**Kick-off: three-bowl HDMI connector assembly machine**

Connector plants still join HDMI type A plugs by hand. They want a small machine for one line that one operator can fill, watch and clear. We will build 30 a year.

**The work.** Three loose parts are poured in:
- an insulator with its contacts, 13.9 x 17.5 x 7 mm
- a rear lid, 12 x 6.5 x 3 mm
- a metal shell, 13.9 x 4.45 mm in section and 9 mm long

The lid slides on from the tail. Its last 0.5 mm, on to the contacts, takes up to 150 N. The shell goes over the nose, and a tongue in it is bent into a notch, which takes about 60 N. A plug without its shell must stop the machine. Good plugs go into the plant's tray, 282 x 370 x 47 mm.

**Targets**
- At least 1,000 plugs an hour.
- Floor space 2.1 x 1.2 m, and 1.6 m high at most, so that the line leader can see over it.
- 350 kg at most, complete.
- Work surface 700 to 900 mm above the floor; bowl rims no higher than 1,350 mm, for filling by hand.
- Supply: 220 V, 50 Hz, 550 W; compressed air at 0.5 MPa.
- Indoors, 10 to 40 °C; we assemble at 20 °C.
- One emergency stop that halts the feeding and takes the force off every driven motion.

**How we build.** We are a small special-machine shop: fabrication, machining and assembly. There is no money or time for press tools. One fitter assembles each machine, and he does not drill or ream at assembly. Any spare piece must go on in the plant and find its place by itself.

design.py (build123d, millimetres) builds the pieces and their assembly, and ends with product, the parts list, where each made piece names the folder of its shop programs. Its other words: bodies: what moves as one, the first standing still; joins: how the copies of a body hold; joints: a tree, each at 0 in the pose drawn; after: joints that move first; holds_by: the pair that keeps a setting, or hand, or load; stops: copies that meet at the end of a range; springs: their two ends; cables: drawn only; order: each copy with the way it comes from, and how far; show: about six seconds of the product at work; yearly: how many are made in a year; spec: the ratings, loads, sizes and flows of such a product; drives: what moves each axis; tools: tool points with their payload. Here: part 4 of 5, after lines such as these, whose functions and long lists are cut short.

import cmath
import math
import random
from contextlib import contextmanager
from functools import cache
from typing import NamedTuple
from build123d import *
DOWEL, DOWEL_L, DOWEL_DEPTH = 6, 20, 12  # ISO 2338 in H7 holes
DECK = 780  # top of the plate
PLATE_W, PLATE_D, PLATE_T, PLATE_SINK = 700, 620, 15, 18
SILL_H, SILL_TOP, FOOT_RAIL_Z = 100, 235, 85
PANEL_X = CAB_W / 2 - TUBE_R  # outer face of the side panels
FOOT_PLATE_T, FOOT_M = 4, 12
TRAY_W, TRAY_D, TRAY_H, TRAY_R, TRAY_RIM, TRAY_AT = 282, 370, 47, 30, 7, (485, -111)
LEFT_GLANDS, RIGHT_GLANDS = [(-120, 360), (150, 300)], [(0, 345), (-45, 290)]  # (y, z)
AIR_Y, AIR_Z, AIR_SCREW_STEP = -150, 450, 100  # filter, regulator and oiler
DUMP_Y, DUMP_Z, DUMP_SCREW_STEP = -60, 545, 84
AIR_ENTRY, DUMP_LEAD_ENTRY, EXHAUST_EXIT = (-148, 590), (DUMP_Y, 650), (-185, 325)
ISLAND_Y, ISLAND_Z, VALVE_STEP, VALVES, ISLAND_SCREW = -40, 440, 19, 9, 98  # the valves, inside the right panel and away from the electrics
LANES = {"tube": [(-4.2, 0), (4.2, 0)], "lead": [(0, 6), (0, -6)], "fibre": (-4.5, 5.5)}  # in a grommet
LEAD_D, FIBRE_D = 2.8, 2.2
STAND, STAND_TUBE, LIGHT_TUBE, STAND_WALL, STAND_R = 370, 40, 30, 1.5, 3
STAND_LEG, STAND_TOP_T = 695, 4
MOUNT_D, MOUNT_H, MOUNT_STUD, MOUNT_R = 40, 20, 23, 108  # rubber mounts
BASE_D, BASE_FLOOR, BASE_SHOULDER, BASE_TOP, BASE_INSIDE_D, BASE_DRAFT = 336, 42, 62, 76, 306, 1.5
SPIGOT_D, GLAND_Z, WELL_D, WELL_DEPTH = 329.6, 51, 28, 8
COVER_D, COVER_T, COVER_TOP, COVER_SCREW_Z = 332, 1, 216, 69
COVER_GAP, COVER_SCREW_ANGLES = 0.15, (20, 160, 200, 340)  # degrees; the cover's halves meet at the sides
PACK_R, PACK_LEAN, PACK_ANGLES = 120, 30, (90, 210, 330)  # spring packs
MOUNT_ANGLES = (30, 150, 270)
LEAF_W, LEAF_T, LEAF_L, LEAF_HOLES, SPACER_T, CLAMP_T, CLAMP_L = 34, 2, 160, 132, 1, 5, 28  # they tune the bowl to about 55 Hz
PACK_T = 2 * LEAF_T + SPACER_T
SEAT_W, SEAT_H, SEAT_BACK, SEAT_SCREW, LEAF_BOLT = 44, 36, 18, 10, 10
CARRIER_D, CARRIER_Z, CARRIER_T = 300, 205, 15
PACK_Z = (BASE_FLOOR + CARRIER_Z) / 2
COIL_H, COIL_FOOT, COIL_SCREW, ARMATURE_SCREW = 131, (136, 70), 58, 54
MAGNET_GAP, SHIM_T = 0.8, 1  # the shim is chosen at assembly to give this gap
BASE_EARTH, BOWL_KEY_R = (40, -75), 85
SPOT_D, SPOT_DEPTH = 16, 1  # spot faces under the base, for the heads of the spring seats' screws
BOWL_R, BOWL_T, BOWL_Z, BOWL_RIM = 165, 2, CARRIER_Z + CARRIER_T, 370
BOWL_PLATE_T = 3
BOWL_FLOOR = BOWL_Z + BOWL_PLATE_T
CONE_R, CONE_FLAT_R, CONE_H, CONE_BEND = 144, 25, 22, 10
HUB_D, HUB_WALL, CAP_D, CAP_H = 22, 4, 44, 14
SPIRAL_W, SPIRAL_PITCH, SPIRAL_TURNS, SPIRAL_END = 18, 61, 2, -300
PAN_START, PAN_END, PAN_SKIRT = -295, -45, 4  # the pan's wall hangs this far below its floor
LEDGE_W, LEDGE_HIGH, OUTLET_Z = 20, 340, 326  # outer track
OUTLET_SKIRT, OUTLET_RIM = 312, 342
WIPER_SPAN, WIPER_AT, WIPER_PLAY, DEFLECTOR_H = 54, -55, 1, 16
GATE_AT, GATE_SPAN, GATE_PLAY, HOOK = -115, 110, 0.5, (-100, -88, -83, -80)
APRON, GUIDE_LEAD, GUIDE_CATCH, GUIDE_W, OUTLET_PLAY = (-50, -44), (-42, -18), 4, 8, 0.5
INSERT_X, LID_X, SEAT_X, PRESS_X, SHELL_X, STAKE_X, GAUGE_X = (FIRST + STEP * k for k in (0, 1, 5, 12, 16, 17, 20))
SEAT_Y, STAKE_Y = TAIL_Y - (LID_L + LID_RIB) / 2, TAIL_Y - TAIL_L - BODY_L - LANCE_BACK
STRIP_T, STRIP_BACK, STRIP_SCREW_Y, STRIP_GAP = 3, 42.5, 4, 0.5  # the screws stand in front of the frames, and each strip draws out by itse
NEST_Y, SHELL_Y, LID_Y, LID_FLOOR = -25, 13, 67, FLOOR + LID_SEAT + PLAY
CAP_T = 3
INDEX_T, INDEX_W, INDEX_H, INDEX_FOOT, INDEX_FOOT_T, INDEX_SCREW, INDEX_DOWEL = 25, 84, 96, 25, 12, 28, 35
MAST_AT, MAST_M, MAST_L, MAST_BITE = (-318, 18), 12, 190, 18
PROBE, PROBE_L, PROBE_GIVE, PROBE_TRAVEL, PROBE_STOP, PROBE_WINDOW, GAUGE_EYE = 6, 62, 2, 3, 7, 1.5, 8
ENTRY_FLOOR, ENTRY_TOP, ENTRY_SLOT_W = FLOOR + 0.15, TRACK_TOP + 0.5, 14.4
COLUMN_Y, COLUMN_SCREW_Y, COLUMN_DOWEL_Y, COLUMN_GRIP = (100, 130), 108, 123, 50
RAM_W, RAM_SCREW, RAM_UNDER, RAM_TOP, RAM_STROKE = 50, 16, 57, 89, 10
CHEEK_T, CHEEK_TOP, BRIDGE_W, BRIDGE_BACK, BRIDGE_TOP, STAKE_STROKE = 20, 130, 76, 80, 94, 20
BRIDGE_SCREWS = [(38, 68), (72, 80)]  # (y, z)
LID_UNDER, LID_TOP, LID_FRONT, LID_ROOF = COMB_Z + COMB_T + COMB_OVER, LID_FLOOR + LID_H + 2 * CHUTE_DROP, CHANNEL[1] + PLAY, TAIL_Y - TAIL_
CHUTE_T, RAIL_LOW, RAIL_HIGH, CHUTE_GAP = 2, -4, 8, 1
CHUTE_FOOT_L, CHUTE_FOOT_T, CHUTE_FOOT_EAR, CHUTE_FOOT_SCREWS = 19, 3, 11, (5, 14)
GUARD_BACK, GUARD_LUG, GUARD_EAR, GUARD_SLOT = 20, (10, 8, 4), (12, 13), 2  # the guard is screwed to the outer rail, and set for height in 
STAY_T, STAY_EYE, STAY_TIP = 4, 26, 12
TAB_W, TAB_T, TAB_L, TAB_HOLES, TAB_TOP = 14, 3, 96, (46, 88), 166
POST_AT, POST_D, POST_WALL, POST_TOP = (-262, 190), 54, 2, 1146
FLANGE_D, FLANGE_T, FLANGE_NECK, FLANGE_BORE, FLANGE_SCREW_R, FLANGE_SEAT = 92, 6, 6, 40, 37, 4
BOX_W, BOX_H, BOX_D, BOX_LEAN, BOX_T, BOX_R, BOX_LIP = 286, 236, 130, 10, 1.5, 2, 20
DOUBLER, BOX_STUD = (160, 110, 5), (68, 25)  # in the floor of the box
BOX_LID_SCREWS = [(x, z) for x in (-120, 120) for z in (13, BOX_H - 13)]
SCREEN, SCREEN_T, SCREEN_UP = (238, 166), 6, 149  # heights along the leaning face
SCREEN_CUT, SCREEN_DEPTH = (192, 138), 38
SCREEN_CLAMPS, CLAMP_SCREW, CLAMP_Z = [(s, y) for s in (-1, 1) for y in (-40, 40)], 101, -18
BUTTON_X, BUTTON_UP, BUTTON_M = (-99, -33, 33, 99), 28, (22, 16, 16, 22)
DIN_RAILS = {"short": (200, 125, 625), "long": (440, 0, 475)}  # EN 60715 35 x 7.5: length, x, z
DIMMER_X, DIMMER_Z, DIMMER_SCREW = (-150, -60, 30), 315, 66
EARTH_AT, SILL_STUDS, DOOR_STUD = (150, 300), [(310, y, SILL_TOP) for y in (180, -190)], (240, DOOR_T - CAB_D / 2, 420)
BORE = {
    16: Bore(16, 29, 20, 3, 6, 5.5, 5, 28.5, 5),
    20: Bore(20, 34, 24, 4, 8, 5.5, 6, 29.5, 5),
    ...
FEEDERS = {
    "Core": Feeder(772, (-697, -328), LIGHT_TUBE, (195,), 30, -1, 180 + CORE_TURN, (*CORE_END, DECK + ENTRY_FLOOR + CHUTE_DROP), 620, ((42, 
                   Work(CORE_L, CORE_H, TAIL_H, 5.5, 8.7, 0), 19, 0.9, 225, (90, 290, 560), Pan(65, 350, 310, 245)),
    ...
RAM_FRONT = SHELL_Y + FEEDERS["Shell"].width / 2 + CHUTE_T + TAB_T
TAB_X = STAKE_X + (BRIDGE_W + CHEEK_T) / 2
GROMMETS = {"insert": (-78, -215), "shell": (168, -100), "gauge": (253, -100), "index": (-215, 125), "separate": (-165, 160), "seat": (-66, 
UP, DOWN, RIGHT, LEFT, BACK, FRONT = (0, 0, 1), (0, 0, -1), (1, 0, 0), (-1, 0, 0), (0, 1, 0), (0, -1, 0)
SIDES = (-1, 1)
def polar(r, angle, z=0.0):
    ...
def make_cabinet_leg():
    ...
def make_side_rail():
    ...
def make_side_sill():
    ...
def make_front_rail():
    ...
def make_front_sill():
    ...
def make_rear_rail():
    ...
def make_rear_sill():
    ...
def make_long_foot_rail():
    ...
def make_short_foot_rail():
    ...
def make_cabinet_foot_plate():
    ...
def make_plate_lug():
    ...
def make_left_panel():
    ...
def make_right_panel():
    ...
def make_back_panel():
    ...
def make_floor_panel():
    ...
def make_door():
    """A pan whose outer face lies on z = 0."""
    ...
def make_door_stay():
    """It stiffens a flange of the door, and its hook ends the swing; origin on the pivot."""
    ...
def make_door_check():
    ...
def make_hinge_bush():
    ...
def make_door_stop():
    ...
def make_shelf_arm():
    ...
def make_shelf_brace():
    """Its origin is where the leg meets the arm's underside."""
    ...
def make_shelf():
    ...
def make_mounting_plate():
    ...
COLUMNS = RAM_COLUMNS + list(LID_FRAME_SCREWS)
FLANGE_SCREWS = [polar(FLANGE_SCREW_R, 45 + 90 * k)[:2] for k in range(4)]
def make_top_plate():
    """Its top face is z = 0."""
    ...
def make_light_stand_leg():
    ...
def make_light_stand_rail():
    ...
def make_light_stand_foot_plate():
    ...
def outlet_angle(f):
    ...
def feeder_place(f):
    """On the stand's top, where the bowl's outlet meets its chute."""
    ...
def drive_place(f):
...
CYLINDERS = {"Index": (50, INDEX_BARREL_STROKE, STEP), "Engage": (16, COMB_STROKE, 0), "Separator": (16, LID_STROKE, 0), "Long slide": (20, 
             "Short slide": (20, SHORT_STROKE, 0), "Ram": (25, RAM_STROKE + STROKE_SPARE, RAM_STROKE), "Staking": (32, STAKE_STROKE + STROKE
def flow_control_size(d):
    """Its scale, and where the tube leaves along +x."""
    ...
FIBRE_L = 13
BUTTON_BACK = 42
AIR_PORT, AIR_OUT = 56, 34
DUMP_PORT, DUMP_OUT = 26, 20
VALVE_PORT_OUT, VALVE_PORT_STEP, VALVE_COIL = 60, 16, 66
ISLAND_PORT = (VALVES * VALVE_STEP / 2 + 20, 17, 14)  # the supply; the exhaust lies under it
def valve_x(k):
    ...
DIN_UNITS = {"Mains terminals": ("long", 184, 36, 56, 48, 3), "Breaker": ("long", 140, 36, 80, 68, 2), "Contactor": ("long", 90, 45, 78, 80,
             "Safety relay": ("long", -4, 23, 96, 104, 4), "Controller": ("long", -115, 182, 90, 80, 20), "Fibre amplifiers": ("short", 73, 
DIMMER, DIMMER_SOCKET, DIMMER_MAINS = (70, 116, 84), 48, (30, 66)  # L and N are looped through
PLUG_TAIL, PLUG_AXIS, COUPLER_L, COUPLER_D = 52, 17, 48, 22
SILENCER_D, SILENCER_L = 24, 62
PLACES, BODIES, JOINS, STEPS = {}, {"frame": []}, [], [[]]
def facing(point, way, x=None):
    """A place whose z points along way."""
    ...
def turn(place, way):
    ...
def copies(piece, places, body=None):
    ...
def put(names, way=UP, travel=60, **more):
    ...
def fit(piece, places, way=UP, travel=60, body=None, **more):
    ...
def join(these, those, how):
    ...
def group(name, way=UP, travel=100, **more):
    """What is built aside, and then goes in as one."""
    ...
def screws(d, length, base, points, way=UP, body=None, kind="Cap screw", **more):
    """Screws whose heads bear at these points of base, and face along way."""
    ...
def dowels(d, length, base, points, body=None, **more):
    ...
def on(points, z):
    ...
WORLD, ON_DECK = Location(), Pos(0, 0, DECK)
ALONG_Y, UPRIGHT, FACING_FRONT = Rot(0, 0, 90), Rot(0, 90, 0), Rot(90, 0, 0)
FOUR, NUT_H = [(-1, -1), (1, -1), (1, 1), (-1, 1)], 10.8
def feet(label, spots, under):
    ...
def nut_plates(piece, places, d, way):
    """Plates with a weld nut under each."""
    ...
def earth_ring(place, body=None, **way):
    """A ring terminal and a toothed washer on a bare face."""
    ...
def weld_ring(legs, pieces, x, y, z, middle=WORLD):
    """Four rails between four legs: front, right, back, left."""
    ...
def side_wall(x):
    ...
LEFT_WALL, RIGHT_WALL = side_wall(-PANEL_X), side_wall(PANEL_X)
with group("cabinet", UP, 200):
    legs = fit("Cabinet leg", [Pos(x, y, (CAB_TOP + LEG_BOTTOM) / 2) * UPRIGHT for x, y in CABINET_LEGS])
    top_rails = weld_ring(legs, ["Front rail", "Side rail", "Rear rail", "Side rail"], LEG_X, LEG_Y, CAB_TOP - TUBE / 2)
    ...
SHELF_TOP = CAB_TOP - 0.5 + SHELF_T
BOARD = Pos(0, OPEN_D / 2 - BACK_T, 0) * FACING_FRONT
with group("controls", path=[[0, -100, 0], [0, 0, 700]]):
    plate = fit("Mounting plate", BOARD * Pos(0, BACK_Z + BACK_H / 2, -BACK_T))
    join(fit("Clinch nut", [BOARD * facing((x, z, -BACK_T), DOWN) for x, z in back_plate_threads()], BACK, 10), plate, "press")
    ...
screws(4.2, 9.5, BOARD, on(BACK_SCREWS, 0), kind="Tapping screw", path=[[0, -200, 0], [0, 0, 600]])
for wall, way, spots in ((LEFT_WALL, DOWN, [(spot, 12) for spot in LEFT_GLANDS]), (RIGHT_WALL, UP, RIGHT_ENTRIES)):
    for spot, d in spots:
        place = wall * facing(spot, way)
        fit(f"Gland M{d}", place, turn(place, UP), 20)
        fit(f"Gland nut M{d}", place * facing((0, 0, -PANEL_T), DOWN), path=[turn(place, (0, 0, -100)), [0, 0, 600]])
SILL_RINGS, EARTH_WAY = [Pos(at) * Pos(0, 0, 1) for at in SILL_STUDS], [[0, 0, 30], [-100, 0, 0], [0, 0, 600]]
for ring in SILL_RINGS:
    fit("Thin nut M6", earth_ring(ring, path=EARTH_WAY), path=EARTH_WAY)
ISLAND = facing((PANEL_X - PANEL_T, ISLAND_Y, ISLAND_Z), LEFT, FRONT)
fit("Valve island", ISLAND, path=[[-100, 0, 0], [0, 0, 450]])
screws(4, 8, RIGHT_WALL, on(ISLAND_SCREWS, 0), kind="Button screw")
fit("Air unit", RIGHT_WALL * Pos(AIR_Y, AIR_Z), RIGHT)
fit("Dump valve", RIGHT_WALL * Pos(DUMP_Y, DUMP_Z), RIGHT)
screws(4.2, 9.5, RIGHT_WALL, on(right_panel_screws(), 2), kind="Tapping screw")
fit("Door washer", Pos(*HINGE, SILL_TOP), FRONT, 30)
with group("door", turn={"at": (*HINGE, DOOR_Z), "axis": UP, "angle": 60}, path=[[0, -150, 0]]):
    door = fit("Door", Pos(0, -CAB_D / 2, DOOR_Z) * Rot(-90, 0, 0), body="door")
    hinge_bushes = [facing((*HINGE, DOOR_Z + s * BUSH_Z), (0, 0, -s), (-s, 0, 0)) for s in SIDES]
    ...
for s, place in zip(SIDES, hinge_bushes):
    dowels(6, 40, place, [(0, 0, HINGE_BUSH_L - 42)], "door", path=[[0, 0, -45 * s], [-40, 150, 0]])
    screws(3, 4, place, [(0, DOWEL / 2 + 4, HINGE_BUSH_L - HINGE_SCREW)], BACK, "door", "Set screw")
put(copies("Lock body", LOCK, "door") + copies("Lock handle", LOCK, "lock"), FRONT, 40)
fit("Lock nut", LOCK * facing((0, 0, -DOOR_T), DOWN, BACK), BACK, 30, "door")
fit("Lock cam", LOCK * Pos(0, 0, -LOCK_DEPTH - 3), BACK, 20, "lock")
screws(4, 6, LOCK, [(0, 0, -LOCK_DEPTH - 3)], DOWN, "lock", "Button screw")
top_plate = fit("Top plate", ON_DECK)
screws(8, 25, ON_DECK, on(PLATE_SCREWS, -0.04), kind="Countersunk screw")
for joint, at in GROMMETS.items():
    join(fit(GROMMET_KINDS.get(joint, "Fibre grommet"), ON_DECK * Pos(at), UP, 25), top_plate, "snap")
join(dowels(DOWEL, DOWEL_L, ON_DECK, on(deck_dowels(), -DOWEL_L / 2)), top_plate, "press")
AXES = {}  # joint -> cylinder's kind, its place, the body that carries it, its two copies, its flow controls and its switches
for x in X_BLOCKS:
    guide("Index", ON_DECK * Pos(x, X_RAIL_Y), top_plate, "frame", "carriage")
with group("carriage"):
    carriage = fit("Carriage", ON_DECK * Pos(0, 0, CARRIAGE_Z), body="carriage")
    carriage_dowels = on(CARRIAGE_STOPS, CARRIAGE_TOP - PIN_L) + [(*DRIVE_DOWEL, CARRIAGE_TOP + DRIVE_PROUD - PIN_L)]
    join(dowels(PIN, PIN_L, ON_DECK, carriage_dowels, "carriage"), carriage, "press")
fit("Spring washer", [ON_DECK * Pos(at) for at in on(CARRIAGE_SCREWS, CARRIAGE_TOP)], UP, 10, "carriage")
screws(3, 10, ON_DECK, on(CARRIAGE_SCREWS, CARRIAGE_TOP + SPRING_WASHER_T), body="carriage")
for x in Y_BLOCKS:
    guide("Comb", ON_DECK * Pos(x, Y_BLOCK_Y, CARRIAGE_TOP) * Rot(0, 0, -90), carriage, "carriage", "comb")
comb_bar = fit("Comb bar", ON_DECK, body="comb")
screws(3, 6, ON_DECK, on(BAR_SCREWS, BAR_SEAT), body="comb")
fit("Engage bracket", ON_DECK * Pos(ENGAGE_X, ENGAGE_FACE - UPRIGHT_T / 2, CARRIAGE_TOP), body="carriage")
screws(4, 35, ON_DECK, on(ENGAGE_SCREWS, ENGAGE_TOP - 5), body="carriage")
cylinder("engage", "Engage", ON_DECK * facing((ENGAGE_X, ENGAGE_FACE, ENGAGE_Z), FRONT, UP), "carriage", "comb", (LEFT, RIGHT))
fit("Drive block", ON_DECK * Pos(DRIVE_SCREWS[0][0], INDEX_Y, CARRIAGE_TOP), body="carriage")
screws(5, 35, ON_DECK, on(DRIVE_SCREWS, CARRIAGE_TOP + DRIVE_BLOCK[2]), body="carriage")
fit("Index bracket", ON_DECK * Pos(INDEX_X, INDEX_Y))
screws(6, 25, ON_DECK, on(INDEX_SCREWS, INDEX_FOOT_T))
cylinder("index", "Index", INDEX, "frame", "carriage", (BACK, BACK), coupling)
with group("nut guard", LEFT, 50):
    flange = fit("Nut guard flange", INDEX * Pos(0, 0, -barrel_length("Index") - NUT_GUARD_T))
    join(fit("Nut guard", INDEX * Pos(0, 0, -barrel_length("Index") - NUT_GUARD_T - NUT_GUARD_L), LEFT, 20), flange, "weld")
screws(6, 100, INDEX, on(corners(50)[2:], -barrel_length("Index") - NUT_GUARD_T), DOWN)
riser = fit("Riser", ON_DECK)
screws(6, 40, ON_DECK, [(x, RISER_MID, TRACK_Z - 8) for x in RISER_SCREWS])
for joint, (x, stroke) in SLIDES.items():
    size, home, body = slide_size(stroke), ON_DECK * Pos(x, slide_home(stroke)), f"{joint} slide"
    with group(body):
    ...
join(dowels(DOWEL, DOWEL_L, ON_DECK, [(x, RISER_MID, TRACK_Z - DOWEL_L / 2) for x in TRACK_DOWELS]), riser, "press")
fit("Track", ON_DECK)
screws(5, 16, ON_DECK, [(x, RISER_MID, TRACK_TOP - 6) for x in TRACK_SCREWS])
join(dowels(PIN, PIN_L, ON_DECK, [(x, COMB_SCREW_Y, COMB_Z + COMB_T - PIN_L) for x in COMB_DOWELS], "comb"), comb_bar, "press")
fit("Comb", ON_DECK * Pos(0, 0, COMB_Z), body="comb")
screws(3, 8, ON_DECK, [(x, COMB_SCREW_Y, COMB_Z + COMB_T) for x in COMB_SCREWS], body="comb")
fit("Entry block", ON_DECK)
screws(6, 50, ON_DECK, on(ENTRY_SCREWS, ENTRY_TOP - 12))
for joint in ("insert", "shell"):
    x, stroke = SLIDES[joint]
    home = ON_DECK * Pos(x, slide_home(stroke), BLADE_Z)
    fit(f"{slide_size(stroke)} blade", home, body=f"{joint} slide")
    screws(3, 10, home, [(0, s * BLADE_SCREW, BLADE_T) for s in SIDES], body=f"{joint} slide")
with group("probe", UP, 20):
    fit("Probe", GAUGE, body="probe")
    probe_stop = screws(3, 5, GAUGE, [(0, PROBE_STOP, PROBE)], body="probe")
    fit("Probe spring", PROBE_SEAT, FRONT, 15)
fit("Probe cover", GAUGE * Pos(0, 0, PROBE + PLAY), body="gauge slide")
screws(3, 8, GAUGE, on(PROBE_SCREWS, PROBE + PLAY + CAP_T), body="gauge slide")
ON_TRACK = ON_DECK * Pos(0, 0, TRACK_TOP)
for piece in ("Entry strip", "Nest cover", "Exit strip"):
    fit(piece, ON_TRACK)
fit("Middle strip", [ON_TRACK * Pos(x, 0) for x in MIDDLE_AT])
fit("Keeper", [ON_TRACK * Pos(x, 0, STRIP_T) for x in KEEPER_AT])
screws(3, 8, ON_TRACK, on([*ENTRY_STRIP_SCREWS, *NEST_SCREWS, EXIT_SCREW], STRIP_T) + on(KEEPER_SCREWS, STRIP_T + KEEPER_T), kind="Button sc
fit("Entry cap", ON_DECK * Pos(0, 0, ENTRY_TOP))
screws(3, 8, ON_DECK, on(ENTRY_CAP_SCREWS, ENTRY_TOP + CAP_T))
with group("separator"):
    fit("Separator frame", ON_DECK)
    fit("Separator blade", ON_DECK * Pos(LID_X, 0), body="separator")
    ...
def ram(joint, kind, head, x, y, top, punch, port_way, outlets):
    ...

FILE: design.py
for joint, x in (("seat", SEAT_X), ("press", PRESS_X)):
    with group(f"{joint} unit"):
        ram(joint, "Ram", fit("Ram frame", ON_DECK * Pos(x, 0)), x, SEAT_Y, RAM_TOP, "Seating punch", LEFT, (BACK, BACK))
with group("stake unit"):
    bridge = fit("Bridge", ON_DECK * Pos(STAKE_X, 0))
    ram("stake", "Staking", bridge, STAKE_X, STAKE_Y, BRIDGE_TOP, "Staking punch", BACK, (RIGHT, LEFT))
    for s in SIDES:
        fit("Cheek", ON_DECK * Pos(STAKE_X + s * (BRIDGE_W + CHEEK_T) / 2, 0), (s, 0, 0))
        screws(6, 30, ON_DECK, [(STAKE_X + s * (BRIDGE_W / 2 + CHEEK_T), y, z) for y, z in BRIDGE_SCREWS], (s, 0, 0))
screws(6, 60, ON_DECK, [(x, COLUMN_SCREW_Y, COLUMN_GRIP) for x in COLUMNS])
TRACK_SENSORS = [ON_DECK * Pos(INSERT_X, NEST_Y, ENTRY_TOP + CAP_T), ON_DECK * Pos(LID_X, LID_Y, LID_TOP + CAP_T), ON_TRACK * Pos(SHELL_X, SHELL_Y, STRIP_T), ON_TRACK * Pos(GAUGE_X, GAUGE_EYE, STRIP_T)]
fit("Fibre sensor", TRACK_SENSORS, UP, 10)

# ---------------------------------------------------------------- post and screen box
POST, BOX = Pos(*POST_AT, DECK), Pos(*POST_AT, POST_TOP)
FACE = BOX * BOX_FACE
SCREEN_AT = FACE * Pos(0, SCREEN_UP)
with group("post"):
    post = fit("Post", POST * Pos(0, 0, FLANGE_T + FLANGE_NECK - FLANGE_SEAT))
    join(fit("Post foot", POST, DOWN) + fit("Post head", BOX * Rot(180, 0, 0)), post, "weld")
for x, y in FLANGE_SCREWS:
    screws(5, 16, POST, [(x, y, FLANGE_T)], path=[[0, 0, 150], [x, y, 0]])
with group("screen box"):
    box = fit("Screen box", BOX)
    doubler = fit("Box doubler", BOX * Pos(0, 0, BOX_T), RIGHT, BOX_W)
    join(doubler, box, "weld")
    BOX_RING = BOX * Pos(*BOX_STUD, BOX_T + DOUBLER[2] + 1)
    join(fit("Earth stud", BOX_RING * Pos(0, 0, -1), path=[[0, 0, 20], [100, 0, 0]]), doubler, "weld")
    fit("Thin nut M6", earth_ring(BOX_RING, path=[[0, 0, 20], [100, 0, 0]]), path=[[0, 0, 20], [100, 0, 0]])
    for s in SIDES:
        join(fit("Box side", BOX * side_wall(s * (BOX_W - BOX_T) / 2 - BOX_T / 2), (s, 0, 0)), box, "weld")
for x, y in FLANGE_SCREWS:
    screws(5, 12, BOX, [(x, y, -FLANGE_T)], DOWN, path=[[0, 0, -50], [x, y, 0]])
put(copies("Touch screen", SCREEN_AT) + [copies(piece, SCREEN_AT * Pos(0, 0, SCREEN_T - 1.5))[0] for piece in ("Touch panel", "Display")], turn(FACE, UP))
for s, y in SCREEN_CLAMPS:
    clamp = SCREEN_AT * Pos(s * CLAMP_SCREW, y, CLAMP_Z) * Rot(0, 0, 90 - 90 * s)
    fit("Screen clamp", clamp, path=[[6 * s, 0, 0], [0, BOX_D, 0]])
    screws(4, 25, clamp, [(0, 0, -CLAMP_Z - BOX_T - 25)], DOWN, path=[turn(FACE, (0, 0, -28)), [0, BOX_D, 0]])
for name, x in zip(("Power switch", "Start button", "Stop button", "Emergency stop"), BUTTON_X):
    fit(name, FACE * Pos(x, BUTTON_UP), turn(FACE, UP))
for x, size in zip(BUTTON_X, BUTTON_M):
    fit(f"Button nut M{size}", FACE * facing((x, BUTTON_UP, -BOX_T), DOWN, RIGHT), path=[turn(FACE, (0, 0, -BUTTON_BACK - 3)), turn(FACE, (0, 40, 0)), [0, BOX_D, 0]])
BOX_BACK = BOX * facing((0, BOX_D / 2, 0), BACK, LEFT)
fit("Box lid", BOX_BACK * Pos(0, BOX_H / 2), BACK)
screws(4.2, 9.5, BOX_BACK, on(BOX_LID_SCREWS, BOX_T), kind="Tapping screw")

# ---------------------------------------------------------------- chutes
MAST = ON_DECK * Pos(*MAST_AT, INDEX_H)
CHUTE_SENSORS = {}
fit("Mast", MAST * Pos(0, 0, MAST_L - MAST_BITE))
fit("Nut M12", MAST, UP, MAST_L)
for name, f in FEEDERS.items():
    plan = chute_plan(name)
    side = plan * FACING_FRONT
    along, across = mast_beside(name)
    if name != "Shell":
        lug = plan * Pos(along, across, round(chute_height(name, along) + 0.5)) * Rot(0, 0, -math.copysign(90, across))
        fit("Nut M12", lug * Pos(0, 0, -NUT_H), UP, MAST_L)
    outer = -f.hand  # the side of the bowl's wall
    with group(f"{name.lower()} chute", UP, MAST_L):
        floor = fit(f"{name} chute floor", side)
        rails = [fit(f"{name} {'guard' if s == outer else 'chute'} rail", side * Pos(0, 0, s * (f.width + CHUTE_T) / 2 - CHUTE_T / 2), turn(side, (0, 0, s)), 20)[0] for s in SIDES]
        join(floor, rails, "weld")
        if name == "Shell":
            join(fit("Shell chute tab", ON_DECK * Pos(TAB_X, RAM_FRONT, TAB_TOP - TAB_L / 2) * FACING_FRONT, BACK), rails[:1], "weld")
        else:
            join(fit(f"{name} chute stay", lug, turn(lug, LEFT)), [rails[across < 0]], "weld")
            join(fit(f"{name} chute foot", plan * Pos(0.2, 0, RAIL_LOW - CHUTE_FOOT_T), DOWN), rails, "weld")
        with group(f"{name.lower()} chute guard", UP, 80):
            guard = fit(f"{name} chute guard", side * Pos(0, 0, outer * (f.width - f.part.reach) / 2))
            join(fit("Guard lug", [side * at * Pos(0, 0, outer * (f.width - GUARD_LUG[2]) / 2 - GUARD_LUG[2] / 2) for at in guard_lugs(name)], turn(side, (0, 0, outer)), 20), guard, "weld")
        screws(3, 6, side, [(*tuple(at.position)[:2], outer * (f.width / 2 + CHUTE_T)) for at in guard_lugs(name)], (0, 0, outer), kind="Button screw")
    if name == "Shell":
        screws(4, 12, ON_DECK, [(TAB_X, RAM_FRONT - TAB_T, TAB_TOP - down) for down in TAB_HOLES], FRONT)
    else:
        fit("Nut M12", lug * Pos(0, 0, STAY_T), UP, MAST_L)
        screws(3, 8, ON_DECK, chute_foot_screws(name, CHUTE_FOOT_T))
    rear = 1 if name != "Shell" else -1
    CHUTE_SENSORS[name] = side * facing((*sensor_spot(name), rear * (f.width / 2 + CHUTE_T)), (0, 0, rear))
    fit("Fibre sensor", CHUTE_SENSORS[name], turn(CHUTE_SENSORS[name], UP), 10)


# ---------------------------------------------------------------- feeders
def handed(hand, angle, origin, x, z, thickness=BOWL_T):
    """A flat piece's place in an anticlockwise bowl, or turned over for a clockwise one."""
    plane = Plane(Rot(0, 0, angle) * facing(origin, z, x))
    if hand > 0:
        return plane.location
    flip = lambda v: Vector(v.X, -v.Y, v.Z)
    return facing(flip(plane.origin + plane.z_dir * thickness), -flip(plane.z_dir), flip(plane.x_dir))


def along_flight(hand, flight, angle, above):
    """A flat blade's place over a flight, tilted to its slope."""
    slope = (flight.height(1) - flight.height(0)) / math.radians(sum(flight.r) / 2)
    return handed(hand, angle, (0, 0, flight.height(angle) + above), RIGHT, (0, -slope, 1))


def stand(name, f):
    middle, half, kind = Pos(*f.stand), (STAND - f.tube) / 2, "Stand" if f.tube == STAND_TUBE else "Light stand"
    spots, foot = [(a * half, b * half) for a, b in FOUR], f.top - STAND_TOP_T - STAND_LEG
    legs = fit(f"{kind} leg", [middle * Pos(x, y, foot + STAND_LEG / 2) * UPRIGHT for x, y in spots])
    for top in (f.top - STAND_TOP_T, *f.rails):
        weld_ring(legs, [f"{kind} rail"] * 4, half, half, top - f.tube / 2, middle)
    join(fit(f"{name.capitalize()} stand top", middle * Pos(0, 0, f.top - STAND_TOP_T)), legs, "weld")
    for leg, plate in zip(legs, nut_plates(f"{kind} foot plate", [middle * Pos(x, y, foot - FOOT_PLATE_T) for x, y in spots], FOOT_M, DOWN)):
        join([leg], [plate], "weld")
    feet(f"{name} stand", [tuple((middle * Pos(spot)).position)[:2] for spot in spots], foot - FOOT_PLATE_T)


LEAVES = {}  # body -> each leaf with its two ends


def spring_pack(pack, body):
    """Two leaves with spacers between them, bolted to a seat at each end."""
    mid = pack * Rot(PACK_LEAN - 90, 0, 0)  # y runs down the leaves, z across them toward the lower bolts' heads
    ends = [(mid * facing((0, s * LEAF_HOLES / 2, 0), (0, 0, s), RIGHT), owner) for s, owner in ((1, None), (-1, body))]

    def leaf(z):
        copy = fit("Leaf spring", mid * Pos(0, 0, z), turn(mid, UP), 20)[0]
        LEAVES.setdefault(body, []).append((copy, *[tuple((mid * Pos(0, s * LEAF_HOLES / 2, z + LEAF_T / 2)).position) for s in (1, -1)]))

    leaf(-PACK_T / 2)
    for end, owner in ends:
        fit("Leaf spacer", end * Pos(0, 0, -SPACER_T / 2), turn(mid, UP), 20, owner)
    leaf(SPACER_T / 2)
    for (end, owner), over in zip(ends, (0, 180)):
        fit("Spring seat", pack * Rot(over, 0, 0) * Pos(0, 0, BASE_FLOOR - PACK_Z), turn(end, DOWN), 30, owner)
        fit("Leaf clamp", end * Pos(0, 0, PACK_T / 2), turn(end, UP), 20, owner)
        screws(8, 25, end, [(s * LEAF_BOLT, 0, PACK_T / 2 + CLAMP_T) for s in SIDES], UP, owner)


def drive(name, f, at, body):
    """The leaves lean back from the feed, so that the bowl rises as it twists forward. The screws of springs, magnet and bowl are set in thread locker."""
    fit("Feeder base", at)
    fit("Rubber mount", [at * Pos(polar(MOUNT_R, a)) for a in MOUNT_ANGLES], DOWN, 20)
    fit("Gland M12", at * facing((0, -base_radius(GLAND_Z - 9), GLAND_Z), FRONT), turn(at, FRONT), 20)
    fit("Magnet shim", at * Pos(0, 0, BASE_FLOOR))
    fit("Magnet", at * Pos(0, 0, BASE_FLOOR + SHIM_T))
    screws(8, 20, at, [(s * COIL_SCREW, 0, BASE_FLOOR + SHIM_T + 8) for s in SIDES])
    screws(6, 10, earth_ring(at * Pos(*BASE_EARTH, BASE_FLOOR)), [(0, 0, 0)])
    for k, angle in enumerate(PACK_ANGLES):
        with group(f"{name} spring pack {k + 1}"):
            spring_pack(at * Rot(0, 0, angle) * Pos(PACK_R, 0, PACK_Z) * Rot(0, 0, 0 if f.hand > 0 else 180), body)
    screws(8, 35, at, seat_screws(MOUNT_H + SPOT_DEPTH), DOWN)
    with group(f"{name} carrier"):
        carrier = fit("Carrier", at * Pos(0, 0, CARRIER_Z), body=body)
        join(dowels(DOWEL, DOWEL_L, at, [(*bowl_key(f), CARRIER_Z + 1)], body), carrier, "press")
        fit("Armature", at * Pos(0, 0, CARRIER_Z), DOWN, body=body)
        screws(8, 20, at, [(s * ARMATURE_SCREW, 0, CARRIER_Z - 8) for s in SIDES], DOWN, body)
    screws(8, 30, at, seat_screws(BOWL_Z - 0.04), UP, body, "Countersunk screw")
    for half in (at, at * Rot(0, 0, 180)):
        fit("Drive cover", half, turn(half, BACK), BASE_D / 2)
    for a in COVER_SCREW_ANGLES:
        screws(4, 12, at, [polar(COVER_D / 2, a, COVER_SCREW_Z)], polar(1, a), kind="Button screw")


def bowl(name, f, at, body):
    h, pan, own = f.hand, f.pan, name.capitalize()
    at, lead_at = at * Rot(0, 0, outlet_angle(f)), PAN_START - pan.lead_angle
    sized = lambda piece: f"Wide {piece.lower()}" if name == "core" else piece
    with group(f"{name} bowl", UP, 40):
        wall = fit(f"{own} bowl wall", at, body=body)
        plate = fit("Bowl plate", at * handed(h, 0, (0, 0, BOWL_Z), RIGHT, UP, BOWL_PLATE_T), DOWN, 20, body)
        join(plate, wall, "weld")
        join(fit("Bowl hub", at * Pos(0, 0, BOWL_FLOOR), UP, 160, body), plate, "weld")
        join(fit("Bowl cone", at * Pos(0, 0, BOWL_FLOOR + CONE_H + BOWL_T) * Rot(180, 0, 0), UP, 160, body), plate, "weld")
        spiral = fit("Spiral CCW" if h > 0 else "Spiral CW", at, UP, 160, body)
        join(spiral, wall, "weld")
        join(fit("Wiper", at * along_flight(h, SPIRAL, SPIRAL_END + WIPER_AT, f.part.height + WIPER_PLAY), UP, 40, body), wall, "weld")
        with group(f"{name} pan", UP, 160):
            rim = fit(f"{own} pan wall", at, body=body)
            floor, track = fit(f"{own} pan floor", at, DOWN, 160, body), fit(f"{own} outer track", at, UP, 60, body)
            join(floor + track, rim, "weld")
            shelf = fit(f"{own} ledge", at * handed(h, 0, (0, 0, OUTLET_Z - BOWL_T), RIGHT, UP), UP, 60, body)
            fence = fit(f"{own} selector", at * handed(h, 0, (0, 0, OUTLET_Z), RIGHT, UP, f.part.gate), UP, 60, body)
            join(shelf + fence, rim, "weld")
            join(fit(f"{own} gate", at * handed(h, GATE_AT, (0, 0, OUTLET_Z + f.part.gate), RIGHT, UP), UP, 40, body), fence, "weld")
            join(fit(f"{own} outlet guide", at * handed(h, 0, (0, 0, OUTLET_Z), RIGHT, UP), UP, 40, body), shelf, "weld")
        join(floor, wall, "weld")
        end = handed(h, PAN_END, ((pan.r + BOWL_R) / 2, 0, (OUTLET_SKIRT + pan.low - PAN_SKIRT) / 2), LEFT, BACK)
        join(fit(f"{own} pan end", at * end, DOWN, 110, body), wall + rim, "weld")
        lead = handed(h, lead_at, (BOWL_R, pan.lead_l / 2, (pan.rim + pan.high - PAN_SKIRT) / 2), BACK, RIGHT)
        lead = fit(sized("Lead wall"), at * lead, turn(at, polar(1, h * lead_at)), 30, body)
        join(lead, wall + rim, "weld")
        bridge = fit(sized("Crossover"), at * handed(h, PAN_START, (0, 0, LEDGE_HIGH - BOWL_T), RIGHT, UP), UP, 40, body)
        join(bridge, wall + lead, "weld")
        join(fit(sized("Deflector"), at * handed(h, lead_at, (SPIRAL.r[0] - BOWL_T, 0, LEDGE_HIGH), BACK, RIGHT), UP, 40, body), spiral + bridge, "weld")
    top = BOWL_FLOOR + CONE_H + BOWL_T
    fit("Bowl cap", at * Pos(0, 0, top), body=body)
    screws(12, 55, at, [(0, 0, top + CAP_H)], body=body)
    lying = at * Rot(0, 0, h * GUIDE_LEAD[1] / 2) * Pos(f.outlet_r, 0, OUTLET_Z) * Rot(0, 0, -90 if name == "core" else 90) * Pos(0, -f.part.across / 2)
    join(fit(f"Plug {name}", lying, UP, 60, body), shelf, "rests")


for name, f in FEEDERS.items():
    at, label = drive_place(f), name.lower()
    with group(f"{label} feeder", (math.copysign(1, at.position.X), 0, 0) if name != "Core" else polar(1, f.heading), 500):
        stand(label, f)
        with group(f"{label} drive"):
            drive(label, f, at, f"{label} bowl")
        screws(8, 12, at, [polar(MOUNT_R, a, -STAND_TOP_T) for a in MOUNT_ANGLES], DOWN)
        bowl(label, f, feeder_place(f), f"{label} bowl")
join(fit("Tray", Pos(*TRAY_AT, SHELF_TOP), path=[[0, -110, 0], [0, 0, 100]]), ["Shelf-1"], "rests")
join(fit("Finished plugs", Pos(*TRAY_AT, SHELF_TOP + 2), path=[[0, 0, 50], [0, -200, 0]]), ["Tray-1"], "rests")


# ================================================================ tubes and cables
CABLES = []
BLUE_TUBE, ORANGE_TUBE, BLACK_CABLE, GREY_CABLE = "#2a3f9e plastic", "#e0502a plastic", "black rubber", "#77797c plastic"
LIVE, NEUTRAL, EARTH, PLUS, MINUS = "#6b4226 plastic", "#5b8fd6 plastic", "#8fb020 plastic", "#b3202a plastic", "#1d2f6e plastic"
WIRE_D, CONTROL_D, FEEDER_D, MAIN_D = 2.6, 4, 6.5, 8
LOOM_Z, LOOM_Y = 735, 110  # the loom runs under the top plate, and drops in front of the controls


def bent(points, radius):
    """Straight runs with round corners, as (point, direction)."""
    p = [Vector(q) for q in points]
    ways = [(b - a).normalized() for a, b in zip(p, p[1:])]
    needs = [0, *(radius * math.tan(math.radians(u.get_angle(v)) / 2) for u, v in zip(ways, ways[1:])), 0]
    shares = [min(1, ((b - a).length - 1) / max(m + n, 1e-6)) for a, b, m, n in zip(p, p[1:], needs, needs[1:])]
    out = [(p[0], ways[0])]
    for corner, u, v, need, before, after in zip(p[1:], ways, ways[1:], needs[1:], shares, shares[1:]):
        if need > 0.3:
            out += [(corner - u * need * min(before, after), u), (corner + v * need * min(before, after), v)]
    return [*out, (p[-1], ways[-1])]


def hanging(before, points, after):
    """A free loop through points, between two laid runs."""
    p = [before[-1][0], *map(Vector, points), after[0][0]]
    return [*before, *[(b, ((b - a).normalized() + (c - b).normalized()).normalized()) for a, b, c in zip(p, p[1:], p[2:])], *after]


def cable(d, finish, way, carrier="frame"):
    """Its first bend rides on the carrier."""
    CABLES.append({"d": d, "finish": finish, "through": [[carrier if k < 3 else "frame", [round(v, 1) for v in p], [round(v, 3) for v in t]] for k, (p, t) in enumerate(way)]})


def laid(d, finish, points, carrier="frame"):
    cable(d, finish, bent(points, 4.5 * d), carrier)


def spot(place, x=0.0, y=0.0, z=0.0):
    return (place * Pos(x, y, z)).position


def terminal(name, k, row=1):
    """The k-th terminal from the left, in the upper row (1) or the lower (-1)."""
    rail, x, w, h, depth, count = DIN_UNITS[name]
    return spot(BOARD, x + (k + 0.5) * w / count - w / 2, DIN_RAILS[rail][2] + row * h * 0.39, depth - 14)


def drop_to(end, z, y=LOOM_Y):
    return [(end.X, y, z), (end.X, y, end.Z), end]


def laid_through_deck(d, finish, above, joint, lane, level, below, carrier="frame"):
    """It passes straight through its hole in the grommet."""
    x, y = GROMMETS[joint][0] + lane[0], GROMMETS[joint][1] + lane[1]
    top, under = Vector(x, y, DECK + 3), Vector(x, y, DECK - PLATE_T - 4)
    cable(d, finish, bent([*above, (x, y, DECK + 4 + 4.5 * d), top], 4.5 * d) + bent([under, (x, y, level), *below], 4.5 * d), carrier)


# For the two tubes and the two switch leads of each cylinder: how far it runs straight, then its corners (x, y, height over the deck).
ROUTES = {
    "index": [(45, (-235, 125, 80)), (70, (-300, 143, 105), (-225, 135, 90)), (25, (-222, 105, 45)), (20, (-398, -3, 125), (-360, 110, 125), (-215, 125, 110))],
    "separate": [(42,), (42,), (16, (-72, 150, 105), (-160, 152, 115)), (42,)],
    "insert": [(30,), (32, (-74, -222, 62)), (18, (-161, -190, 90), (-80, -208, 90)), (18, (-78, -222, 36))],
    "seat": [(25, (-84, 120, 98), (-70, 158, 70)), (25, (-92, 115, 126), (-64, 166, 85)), (14, (-74, 12, 108), (-72, 152, 108)), (45, (22, 150, 75), (-58, 166, 55))],
    "engage": [(17, (10, 190, 85), (41, 205, 70)), (25, (88, 200, 85), (49, 207, 70)), (16, (77, 175, 60), (46, 199, 55)), (16, (13, 190, 55), (45, 211, 50))],
    "press": [(25, (76, 125, 98), (101, 163, 70)), (25, (70, 115, 126), (107, 170, 85)), (14, (70, 12, 108), (92, 158, 108)), (45, (160, 150, 75), (110, 171, 55))],
    "shell": [(26,), (26,), (24,), (14, (243, -118, 88), (168, -106, 88))],
    "stake": [(50, (300, 150, 90), (238, 165, 70)), (38, (166, 140, 113), (226, 165, 70)), (11, (197, 150, 113), (230, 159, 60)), (11, (267, 150, 147), (233, 171, 60))],
    "gauge": [(25,), (25,), (23,), (14, (327, -118, 88), (253, -106, 88))],
}
for k, (joint, routes) in enumerate(ROUTES.items()):
    a, level = AXES[joint], LOOM_Z - 5 * k
    port = BORE[CYLINDERS[a["kind"]][0]].port
    starts = [place * facing(flow_control_size(port)[1], RIGHT) for place in a["controls"]] + [place * Pos(0, -6, 5.5) for place in a["switches"]]
    for n, (start, (reach, *via), lane) in enumerate(zip(starts, routes, LANES["tube"] + LANES["lead"])):
        above, z = [start.position, spot(start, z=reach), *[(x, y, DECK + z) for x, y, z in via]], level - 7 * (n % 2)
        if n < 2:
            end = spot(ISLAND, valve_x(k), (0.5 - n) * VALVE_PORT_STEP, VALVE_PORT_OUT)
            below = [(end.X - 40 - 12 * n, end.Y, z), end - Vector(40 + 12 * n, 0, 0), end]
            laid_through_deck(4 if port == 5 else 6, ORANGE_TUBE if joint == "gauge" else BLUE_TUBE, above, joint, lane, z, below, a["carrier"])
        else:
            laid_through_deck(LEAD_D, BLACK_CABLE, above, joint, lane, z, drop_to(terminal("Terminal strip", 2 * k + n - 2), z), a["carrier"])

# The screen, the three buttons, the power switch's four wires and the box's earth wire, down the post.
PANEL_Y = LOOM_Y + 15


def down_post(lane, k, end):
    u, v = lane
    return [spot(BOX, u, v, 70), spot(POST, u, v, -85), spot(POST, u, LOOM_Y - POST_AT[1] - 5 * k, -85), (POST_AT[0] + u, LOOM_Y - 5 * k, 560), *drop_to(end, 560, LOOM_Y - 5 * k)]


for k, (x, end) in enumerate(zip(BUTTON_X[1:], [terminal("Controller", 1), terminal("Controller", 2), terminal("Safety relay", 0)])):
    back = FACE * Pos(x, BUTTON_UP, -BUTTON_BACK)
    laid(CONTROL_D, GREY_CABLE, [back.position, spot(back, z=-38), spot(BOX, x, 22, 70), *down_post((x / 8, -4 - 300 / abs(x)), k, end)])
for k, (unit, pole) in enumerate((unit, pole) for unit in ("Breaker", "Contactor") for pole in (0, 1)):
    u, v = 8 * pole - 4, 4 if unit == "Breaker" else -4
    back = FACE * Pos(BUTTON_X[0] + u, BUTTON_UP + v, -BUTTON_BACK)
    laid(WIRE_D, (LIVE, NEUTRAL)[pole], [back.position, spot(back, z=-30), spot(BOX, BUTTON_X[0] + u, 20 + v, 70), *down_post((u / 2 - 13, v / 2 - 2), 3 + k, terminal(unit, pole, -1))])
start, end = spot(BOX_RING, -RING_TAIL, 0, 2.2), spot(BOARD, EARTH_AT[0] + 54, EARTH_AT[1] - 4.5, 3.5)
laid(WIRE_D, EARTH, [start, start - Vector(20, 0, 0), spot(BOX, 30, 20, 70), *down_post((11, 8), 7, end - Vector(0, 0, 25)), end])
SCREEN_PLUG = SCREEN_AT * Pos(0, -30, -SCREEN_DEPTH)
laid(6, GREY_CABLE, [SCREEN_PLUG.position, spot(SCREEN_PLUG, z=-35), spot(BOX, 0, 8, 30), spot(POST, 0, 8, -215), *drop_to(terminal("Controller", 3), 565, PANEL_Y)])

# The wiring of the mounting plate
for k, (valve, side) in enumerate([(0, 1)] + [(valve, -1) for valve in range(VALVES)]):
    coil = ISLAND * Pos(valve_x(valve), side * VALVE_COIL, 38)
    bend = spot(coil, y=side * 18)
    laid(LEAD_D, BLACK_CABLE, [coil.position, bend, (200, bend.Y, bend.Z), (200, PANEL_Y - 40, bend.Z), *drop_to(terminal("Controller", 5 + k), bend.Z, PANEL_Y - 40)])
WIRES = [
    (LIVE, ("Mains terminals", 0, 1), ("Breaker", 0, 1)), (NEUTRAL, ("Mains terminals", 1, 1), ("Breaker", 1, 1)),
    (LIVE, ("Contactor", 0, -1), ("Power supply", 0, -1)), (NEUTRAL, ("Contactor", 1, -1), ("Power supply", 1, -1)),
    (PLUS, ("Power supply", 0, 1), ("Controller", 18, 1)), (MINUS, ("Power supply", 1, 1), ("Controller", 19, 1)),
    (PLUS, ("Power supply", 3, 1), ("Safety relay", 2, 1)), (MINUS, ("Power supply", 4, 1), ("Safety relay", 3, 1)),
    (PLUS, ("Safety relay", 2, -1), ("Contactor", 2, -1)), (MINUS, ("Power supply", 4, -1), ("Contactor", 3, -1)),
    (PLUS, ("Safety relay", 0, -1), ("Controller", 17, -1)), (PLUS, ("Controller", 1, 1), ("Safety relay", 1, 1)),
    (PLUS, ("Safety relay", 3, -1), ("Controller", 4, 1)), (PLUS, ("Safety relay", 1, -1), ("Controller", 0, 1)),
]
for k, (finish, a, b) in enumerate(WIRES):
    a, b, y = terminal(*a), terminal(*b), PANEL_Y - 3 * (k % 4)
    laid(WIRE_D, finish, [a, (a.X, y, a.Z), (b.X, y, b.Z), b])
for d, a, b in ((MAIN_D, terminal("Terminal strip", 8, -1), terminal("Controller", 17)), (6, terminal("Fibre amplifiers", 2, -1), terminal("Controller", 15))):
    laid(d, GREY_CABLE, [a, (a.X, LOOM_Y - 10, a.Z), (b.X, LOOM_Y - 10, b.Z), b])
for k, end in enumerate((terminal("Mains terminals", 2, -1), terminal("Power supply", 2, -1))):
    way = BOARD * Pos(EARTH_AT[0] + 12 + 7 * k, EARTH_AT[1] - 4.5, 3.5)
    laid(WIRE_D, EARTH, [way.position, spot(way, y=-25), (way.position.X, LOOM_Y, way.position.Z - 25), (end.X, LOOM_Y, end.Z), end])
way, end = BOARD * Pos(EARTH_AT[0] + 47, EARTH_AT[1] - 4.5, 3.5), spot(SILL_RINGS[0], -RING_TAIL, 0, 2.2)
laid(WIRE_D, EARTH, [end, (240, end.Y, end.Z), (way.position.X, way.position.Y, end.Z + 12), way.position])
start, end = (spot(ring, -RING_TAIL, 0, 2.2) for ring in (DOOR_RING, SILL_RINGS[1]))
slack = [(215, -255, 290), (190, -220, 250)]
cable(WIRE_D, EARTH, hanging(bent([start, start + Vector(0, 0, -30), start + Vector(-5, 15, -60)], 20), slack, [(end + Vector(-50, 0, 0), Vector(RIGHT)), (end, Vector(RIGHT))]), "door")
for pole, (finish, out) in enumerate(zip((LIVE, NEUTRAL), DIMMER_MAINS)):
    tops, end, rise = [BOARD * Pos(x + 15, DIMMER_Z + DIMMER[1] / 2, out) for x in DIMMER_X], terminal("Contactor", pole), 24 - 8 * pole
    for a, b in zip(tops, tops[1:]):
        laid(WIRE_D, finish, [a.position, spot(a, y=rise), spot(b, y=rise), b.position])
    up = spot(tops[-1], y=rise + 14)
    laid(WIRE_D, finish, [tops[-1].position, up, (up.X, LOOM_Y, up.Z), (end.X, LOOM_Y, end.Z), end])
for k, x in enumerate(DIMMER_X):
    top, y = BOARD * Pos(x, DIMMER_Z + DIMMER[1] / 2, DIMMER_SOCKET), LOOM_Y - 20 - 8 * k
    end = terminal("Controller", 3 + 5 * k, -1)
    laid(CONTROL_D, GREY_CABLE, [spot(top, -15), spot(top, -15, 30), (x - 15, y, top.position.Z + 30), (end.X, y, end.Z), end])
    way = BOARD * Pos(EARTH_AT[0] + 26 + 7 * k, EARTH_AT[1] - 4.5, 3.5)
    under, z = spot(top, 22, -DIMMER[1]), SILL_TOP - 5 - 4 * k
    laid(WIRE_D, EARTH, [way.position, (way.position.X, way.position.Y, z), (under.X, under.Y, z), under])

# Each coil's three-core cable hangs in a loop from its feeder to a gland of the cabinet.
LOOPS = {
    "Core": (-1, LEFT_GLANDS[0], [(-612, -562, 785), (-604, -570, 650), (-521, -550, 500), (-462, -490, 390), (-428, -330, 316), (-425, -190, 318)]),
    "Lid": (-1, LEFT_GLANDS[1], [(-800, 52, 835), (-820, 45, 700), (-826, 42, 495), (-777, 42, 371), (-700, 42, 290), (-560, 48, 250), (-450, 115, 270)]),
    "Shell": (1, RIGHT_GLANDS[0], [(722, -2, 772), (736, -8, 629), (696, -8, 492), (627, -8, 394), (482, -4, 346)]),
}
for k, (name, (side, (y, z), loop)) in enumerate(LOOPS.items()):
    at, end, low = drive_place(FEEDERS[name]), spot(BOARD, DIMMER_X[k] - 10, DIMMER_Z - DIMMER[1] / 2, DIMMER_SOCKET), SILL_TOP - 30 - 8 * k
    inside = bent([spot(at, 0, v, w) for v, w in ((-42, 110), (-75, 110), (-75, GLAND_Z), (-BASE_D / 2 - 22, GLAND_Z))], 28)
    cabinet = bent([(side * (PANEL_X + 24), y, z), (side * 255, y, z), (side * 255, y, low), (end.X, end.Y, low), end], 35)
    cable(FEEDER_D, BLACK_CABLE, hanging(inside, loop, cabinet))
    x, y, z = BASE_EARTH[0] - RING_TAIL, BASE_EARTH[1], BASE_FLOOR + 2.2
    laid(WIRE_D, EARTH, [spot(at, *q) for q in ((x, y, z), (6, y, z), (6, y, 100), (6, -42, 100))])

# The mains cable comes from the floor at the right.
MAINS_PLUG = Pos(575, -150, 0) * Rot(0, 0, -90)
fit("Mains plug", MAINS_PLUG)
y, z = RIGHT_GLANDS[1]
inside = bent([(PANEL_X + 27, y, z), (250, y, z), *drop_to(terminal("Mains terminals", 1, -1), z)], 36)
coil = [(590, -45, 14), (680, -45, 12), (745, -130, 7), (715, -240, 5), (580, -275, 6), (455, -215, 15), (410, -130, 60), (412, -60, 200)]
cable(MAIN_D, BLACK_CABLE, hanging([(spot(MAINS_PLUG, -PLUG_TAIL, 0, PLUG_AXIS), Vector(turn(MAINS_PLUG, LEFT)))], coil, inside))

# The dump valve's lead.
y, z = DUMP_LEAD_ENTRY
coil, end = spot(RIGHT_WALL, DUMP_Y, DUMP_Z + 34, 48), terminal("Safety relay", 1, -1)
laid(5, BLACK_CABLE, [coil, (coil.X, y, z), (185, y, z), (185, y, end.Z), (end.X, 40, end.Z), end])

# Fibres from the three nests, the gauge and the three chutes: the grommet, the straight run, the corners.
FIBRES = [
    ("insert", 38, (-70, -40, 100), (-60, -100, 30), (-80, -195, 40)),
    ("separate", 30, (-140, 90, 110), (-168, 150, 75)),
    ("shell", 14, (172, 5, 85), (165, -80, 70)),
    ("gauge", 22, (268, -12, 90), (249, -70, 70)),
    ("index", 14, (-365, 5, 190), (-345, 45, 140), (-290, 95, 125), (-222, 128, 70)),
    ("seat", 14, (-310, 100, 212), (-190, 95, 163), (-75, 110, 128), (-70, 162, 90)),
    ("stake", 12, (350, 50, 285), (366, 52, 268), (305, 55, 200), (262, 100, 168), (229, 168, 120)),
]
for k, (head, (joint, reach, *via)) in enumerate(zip([*TRACK_SENSORS, *CHUTE_SENSORS.values()], FIBRES)):
    level = LOOM_Z - 52 - 2.5 * k
    above = [spot(head, z=FIBRE_L), spot(head, z=FIBRE_L + reach), *[(x, y, DECK + z) for x, y, z in via]]
    laid_through_deck(FIBRE_D, BLUE_TUBE, above, joint, LANES["fibre"], level, drop_to(terminal("Fibre amplifiers", k), level, LOOM_Y + 20))

# The air hose comes from the floor at the right, and the exhaust goes back there.
AIR_COUPLER = Pos(500, -70, 0) * Rot(0, 0, 70)
fit("Air coupler", AIR_COUPLER)
inlet, outlet = (spot(RIGHT_WALL, AIR_Y + s * AIR_PORT, AIR_Z, AIR_OUT) for s in SIDES)
coil = [(462, -200, 6.5), (560, -315, 4.5), (740, -315, 4), (835, -200, 4), (825, -85, 4), (750, -10, 6), (640, 5, 9), (520, -35, 30), (440, -140, 170), (428, -190, 330), (440, -185, 560), (436, -228, 606),
        (428, -272, 560), (402, -258, 470)]
cable(MAIN_D, ORANGE_TUBE, hanging([(spot(AIR_COUPLER, -COUPLER_L, 0, COUPLER_D / 2), Vector(turn(AIR_COUPLER, LEFT)))], coil, [(inlet, Vector(BACK))]))
vent_out, vent_in = (spot(RIGHT_WALL, DUMP_Y + s * DUMP_PORT, DUMP_Z - 20, DUMP_OUT) for s in SIDES)
laid(MAIN_D, BLUE_TUBE, [outlet, (outlet.X, 10, outlet.Z), (vent_in.X, 10, vent_in.Z), vent_in])
y, z = AIR_ENTRY
supply, exhaust = (spot(ISLAND, ISLAND_PORT[0], s * ISLAND_PORT[1], ISLAND_PORT[2]) for s in (1, -1))
inside = [(270, y, z), (270, -215, z), (supply.X, -215, z - 70), (supply.X, -215, supply.Z), supply]
cable(MAIN_D, BLUE_TUBE, bent([vent_out, (vent_out.X, y, vent_out.Z), (420, y, vent_out.Z), (420, y, z), *inside], 28))
SILENCER = Pos(392, -330, 0) * Rot(0, 0, -88)
fit("Silencer", SILENCER)
y, z = EXHAUST_EXIT
inside = bent([exhaust, (exhaust.X, y, exhaust.Z), (270, y, exhaust.Z - 30), (270, y, z), (PANEL_X + 27, y, z)], 28)
hose = [(386, y - 4, z - 35), (368, -195, 230), (361, -200, 160), (374, -218, 66)]
cable(MAIN_D, BLUE_TUBE, hanging(inside, hose, [(spot(SILENCER, -SILENCER_L, 0, SILENCER_D / 2), Vector(turn(SILENCER, RIGHT)))]))

if __name__ == "__main__":
    assembly = Compound(children=[
        *[place * make_cabinet_leg() for place in PLACES["Cabinet leg"]],  # Cabinet leg
        *[place * make_front_rail() for place in PLACES["Front rail"]],  # Front rail
        *[place * make_side_rail() for place in PLACES["Side rail"]],  # Side rail
        *[place * make_rear_rail() for place in PLACES["Rear rail"]],  # Rear rail
        *[place * make_front_sill() for place in PLACES["Front sill"]],  # Front sill
        *[place * make_side_sill() for place in PLACES["Side sill"]],  # Side sill
        *[place * make_rear_sill() for place in PLACES["Rear sill"]],  # Rear sill
        *[place * make_long_foot_rail() for place in PLACES["Long foot rail"]],  # Long foot rail
        *[place * make_short_foot_rail() for place in PLACES["Short foot rail"]],  # Short foot rail
        *[place * make_cabinet_foot_plate() for place in PLACES["Cabinet foot plate"]],  # Cabinet foot plate
        *[place * make_floor_panel() for place in PLACES["Floor panel"]],  # Floor panel
        *[place * make_plate_lug() for place in PLACES["Plate lug"]],  # Plate lug
        *[place * make_door_stop() for place in PLACES["Door stop"]],  # Door stop
        *[place * make_door_check() for place in PLACES["Door check"]],  # Door check
        *[place * make_left_panel() for place in PLACES["Left panel"]],  # Left panel
        *[place * make_right_panel() for place in PLACES["Right panel"]],  # Right panel
        *[place * make_back_panel() for place in PLACES["Back panel"]],  # Back panel
        *[place * make_shelf_arm() for place in PLACES["Shelf arm"]],  # Shelf arm
        *[place * make_shelf_brace() for place in PLACES["Shelf brace"]],  # Shelf brace
        *[place * make_shelf() for place in PLACES["Shelf"]],  # Shelf
        *[place * make_mounting_plate() for place in PLACES["Mounting plate"]],  # Mounting plate
        *[place * make_door() for place in PLACES["Door"]],  # Door
        *[place * make_hinge_bush() for place in PLACES["Hinge bush"]],  # Hinge bush
        *[place * make_door_stay() for place in PLACES["Door stay"]],  # Door stay
        *[place * make_top_plate() for place in PLACES["Top plate"]],  # Top plate
        *[place * make_carriage() for place in PLACES["Carriage"]],  # Carriage
        *[place * make_comb_bar() for place in PLACES["Comb bar"]],  # Comb bar
        *[place * make_engage_bracket() for place in PLACES["Engage bracket"]],  # Engage bracket
        *[place * make_drive_block() for place in PLACES["Drive block"]],  # Drive block
        *[place * make_index_bracket() for place in PLACES["Index bracket"]],  # Index bracket
        *[place * make_nut_guard() for place in PLACES["Nut guard"]],  # Nut guard
        *[place * make_nut_guard_flange() for place in PLACES["Nut guard flange"]],  # Nut guard flange
        *[place * make_riser() for place in PLACES["Riser"]],  # Riser
        *[place * make_track() for place in PLACES["Track"]],  # Track
        *[place * make_comb() for place in PLACES["Comb"]],  # Comb
        *[place * make_entry_block() for place in PLACES["Entry block"]],  # Entry block
        *[place * make_long_slide_base() for place in PLACES["Long slide base"]],  # Long slide base
        *[place * make_slider() for place in PLACES["Slider"]],  # Slider
        *[place * make_long_blade() for place in PLACES["Long blade"]],  # Long blade
        *[place * make_short_slide_base() for place in PLACES["Short slide base"]],  # Short slide base
        *[place * make_short_blade() for place in PLACES["Short blade"]],  # Short blade
        *[place * make_probe_slider() for place in PLACES["Probe slider"]],  # Probe slider
        *[place * make_probe() for place in PLACES["Probe"]],  # Probe
        *[place * make_probe_spring() for place in PLACES["Probe spring"]],  # Probe spring
        *[place * make_probe_cover() for place in PLACES["Probe cover"]],  # Probe cover
        *[place * make_entry_strip() for place in PLACES["Entry strip"]],  # Entry strip
        *[place * make_middle_strip() for place in PLACES["Middle strip"]],  # Middle strip
        *[place * make_nest_cover() for place in PLACES["Nest cover"]],  # Nest cover
        *[place * make_exit_strip() for place in PLACES["Exit strip"]],  # Exit strip
        *[place * make_keeper() for place in PLACES["Keeper"]],  # Keeper
        *[place * make_entry_cap() for place in PLACES["Entry cap"]],  # Entry cap
        *[place * make_separator_frame() for place in PLACES["Separator frame"]],  # Separator frame
        *[place * make_separator_blade() for place in PLACES["Separator blade"]],  # Separator blade
        *[place * make_separator_cap() for place in PLACES["Separator cap"]],  # Separator cap
        *[place * make_ram_frame() for place in PLACES["Ram frame"]],  # Ram frame
        *[place * make_guide_bush() for place in PLACES["Guide bush"]],  # Guide bush
        *[place * make_seating_punch() for place in PLACES["Seating punch"]],  # Seating punch
        *[place * make_bridge() for place in PLACES["Bridge"]],  # Bridge
        *[place * make_staking_punch() for place in PLACES["Staking punch"]],  # Staking punch
        *[place * make_cheek() for place in PLACES["Cheek"]],  # Cheek
        *[place * make_post() for place in PLACES["Post"]],  # Post
        *[place * make_post_foot() for place in PLACES["Post foot"]],  # Post foot
        *[place * make_post_foot() for place in PLACES["Post head"]],  # Post head
        *[place * make_screen_box() for place in PLACES["Screen box"]],  # Screen box
        *[place * make_box_doubler() for place in PLACES["Box doubler"]],  # Box doubler
        *[place * make_box_side() for place in PLACES["Box side"]],  # Box side
        *[place * make_box_lid() for place in PLACES["Box lid"]],  # Box lid
        *[place * make_core_chute_floor() for place in PLACES["Core chute floor"]],  # Core chute floor
        *[place * make_core_chute_rail() for place in PLACES["Core chute rail"]],  # Core chute rail
        *[place * make_core_guard_rail() for place in PLACES["Core guard rail"]],  # Core guard rail
        *[place * make_core_chute_guard() for place in PLACES["Core chute guard"]],  # Core chute guard
        *[place * make_guard_lug() for place in PLACES["Guard lug"]],  # Guard lug
        *[place * make_core_chute_stay() for place in PLACES["Core chute stay"]],  # Core chute stay
        *[place * make_core_chute_foot() for place in PLACES["Core chute foot"]],  # Core chute foot
        *[place * make_lid_chute_floor() for place in PLACES["Lid chute floor"]],  # Lid chute floor
        *[place * make_lid_chute_rail() for place in PLACES["Lid chute rail"]],  # Lid chute rail
        *[place * make_lid_guard_rail() for place in PLACES["Lid guard rail"]],  # Lid guard rail
        *[place * make_lid_chute_guard() for place in PLACES["Lid chute guard"]],  # Lid chute guard
        *[place * make_lid_chute_stay() for place in PLACES["Lid chute stay"]],  # Lid chute stay
        *[place * make_lid_chute_foot() for place in PLACES["Lid chute foot"]],  # Lid chute foot
        *[place * make_shell_chute_floor() for place in PLACES["Shell chute floor"]],  # Shell chute floor
        *[place * make_shell_chute_rail() for place in PLACES["Shell chute rail"]],  # Shell chute rail
        *[place * make_shell_guard_rail() for place in PLACES["Shell guard rail"]],  # Shell guard rail
        *[place * make_shell_chute_guard() for place in PLACES["Shell chute guard"]],  # Shell chute guard
        *[place * make_shell_chute_tab() for place in PLACES["Shell chute tab"]],  # Shell chute tab
        *[place * make_light_stand_leg() for place in PLACES["Light stand leg"]],  # Light stand leg
        *[place * make_light_stand_rail() for place in PLACES["Light stand rail"]],  # Light stand rail
        *[place * make_core_stand_top() for place in PLACES["Core stand top"]],  # Core stand top
        *[place * make_light_stand_foot_plate() for place in PLACES["Light stand foot plate"]],  # Light stand foot plate
        *[place * make_feeder_base() for place in PLACES["Feeder base"]],  # Feeder base
        *[place * make_magnet_shim() for place in PLACES["Magnet shim"]],  # Magnet shim
        *[place * make_leaf_spring() for place in PLACES["Leaf spring"]],  # Leaf spring
        *[place * make_leaf_spacer() for place in PLACES["Leaf spacer"]],  # Leaf spacer
        *[place * make_spring_seat() for place in PLACES["Spring seat"]],  # Spring seat
        *[place * make_leaf_clamp() for place in PLACES["Leaf clamp"]],  # Leaf clamp
        *[place * make_carrier() for place in PLACES["Carrier"]],  # Carrier
        *[place * make_drive_cover() for place in PLACES["Drive cover"]],  # Drive cover
        *[place * make_core_bowl_wall() for place in PLACES["Core bowl wall"]],  # Core bowl wall
        *[place * make_bowl_plate() for place in PLACES["Bowl plate"]],  # Bowl plate
        *[place * make_bowl_hub() for place in PLACES["Bowl hub"]],  # Bowl hub
        *[place * make_bowl_cone() for place in PLACES["Bowl cone"]],  # Bowl cone
        *[place * make_spiral_cw() for place in PLACES["Spiral CW"]],  # Spiral CW
        *[place * make_wiper() for place in PLACES["Wiper"]],  # Wiper
        *[place * make_core_pan_wall() for place in PLACES["Core pan wall"]],  # Core pan wall
        *[place * make_core_pan_floor() for place in PLACES["Core pan floor"]],  # Core pan floor
        *[place * make_core_outer_track() for place in PLACES["Core outer track"]],  # Core outer track
        *[place * make_core_ledge() for place in PLACES["Core ledge"]],  # Core ledge
        *[place * make_core_selector() for place in PLACES["Core selector"]],  # Core selector
        *[place * make_core_gate() for place in PLACES["Core gate"]],  # Core gate
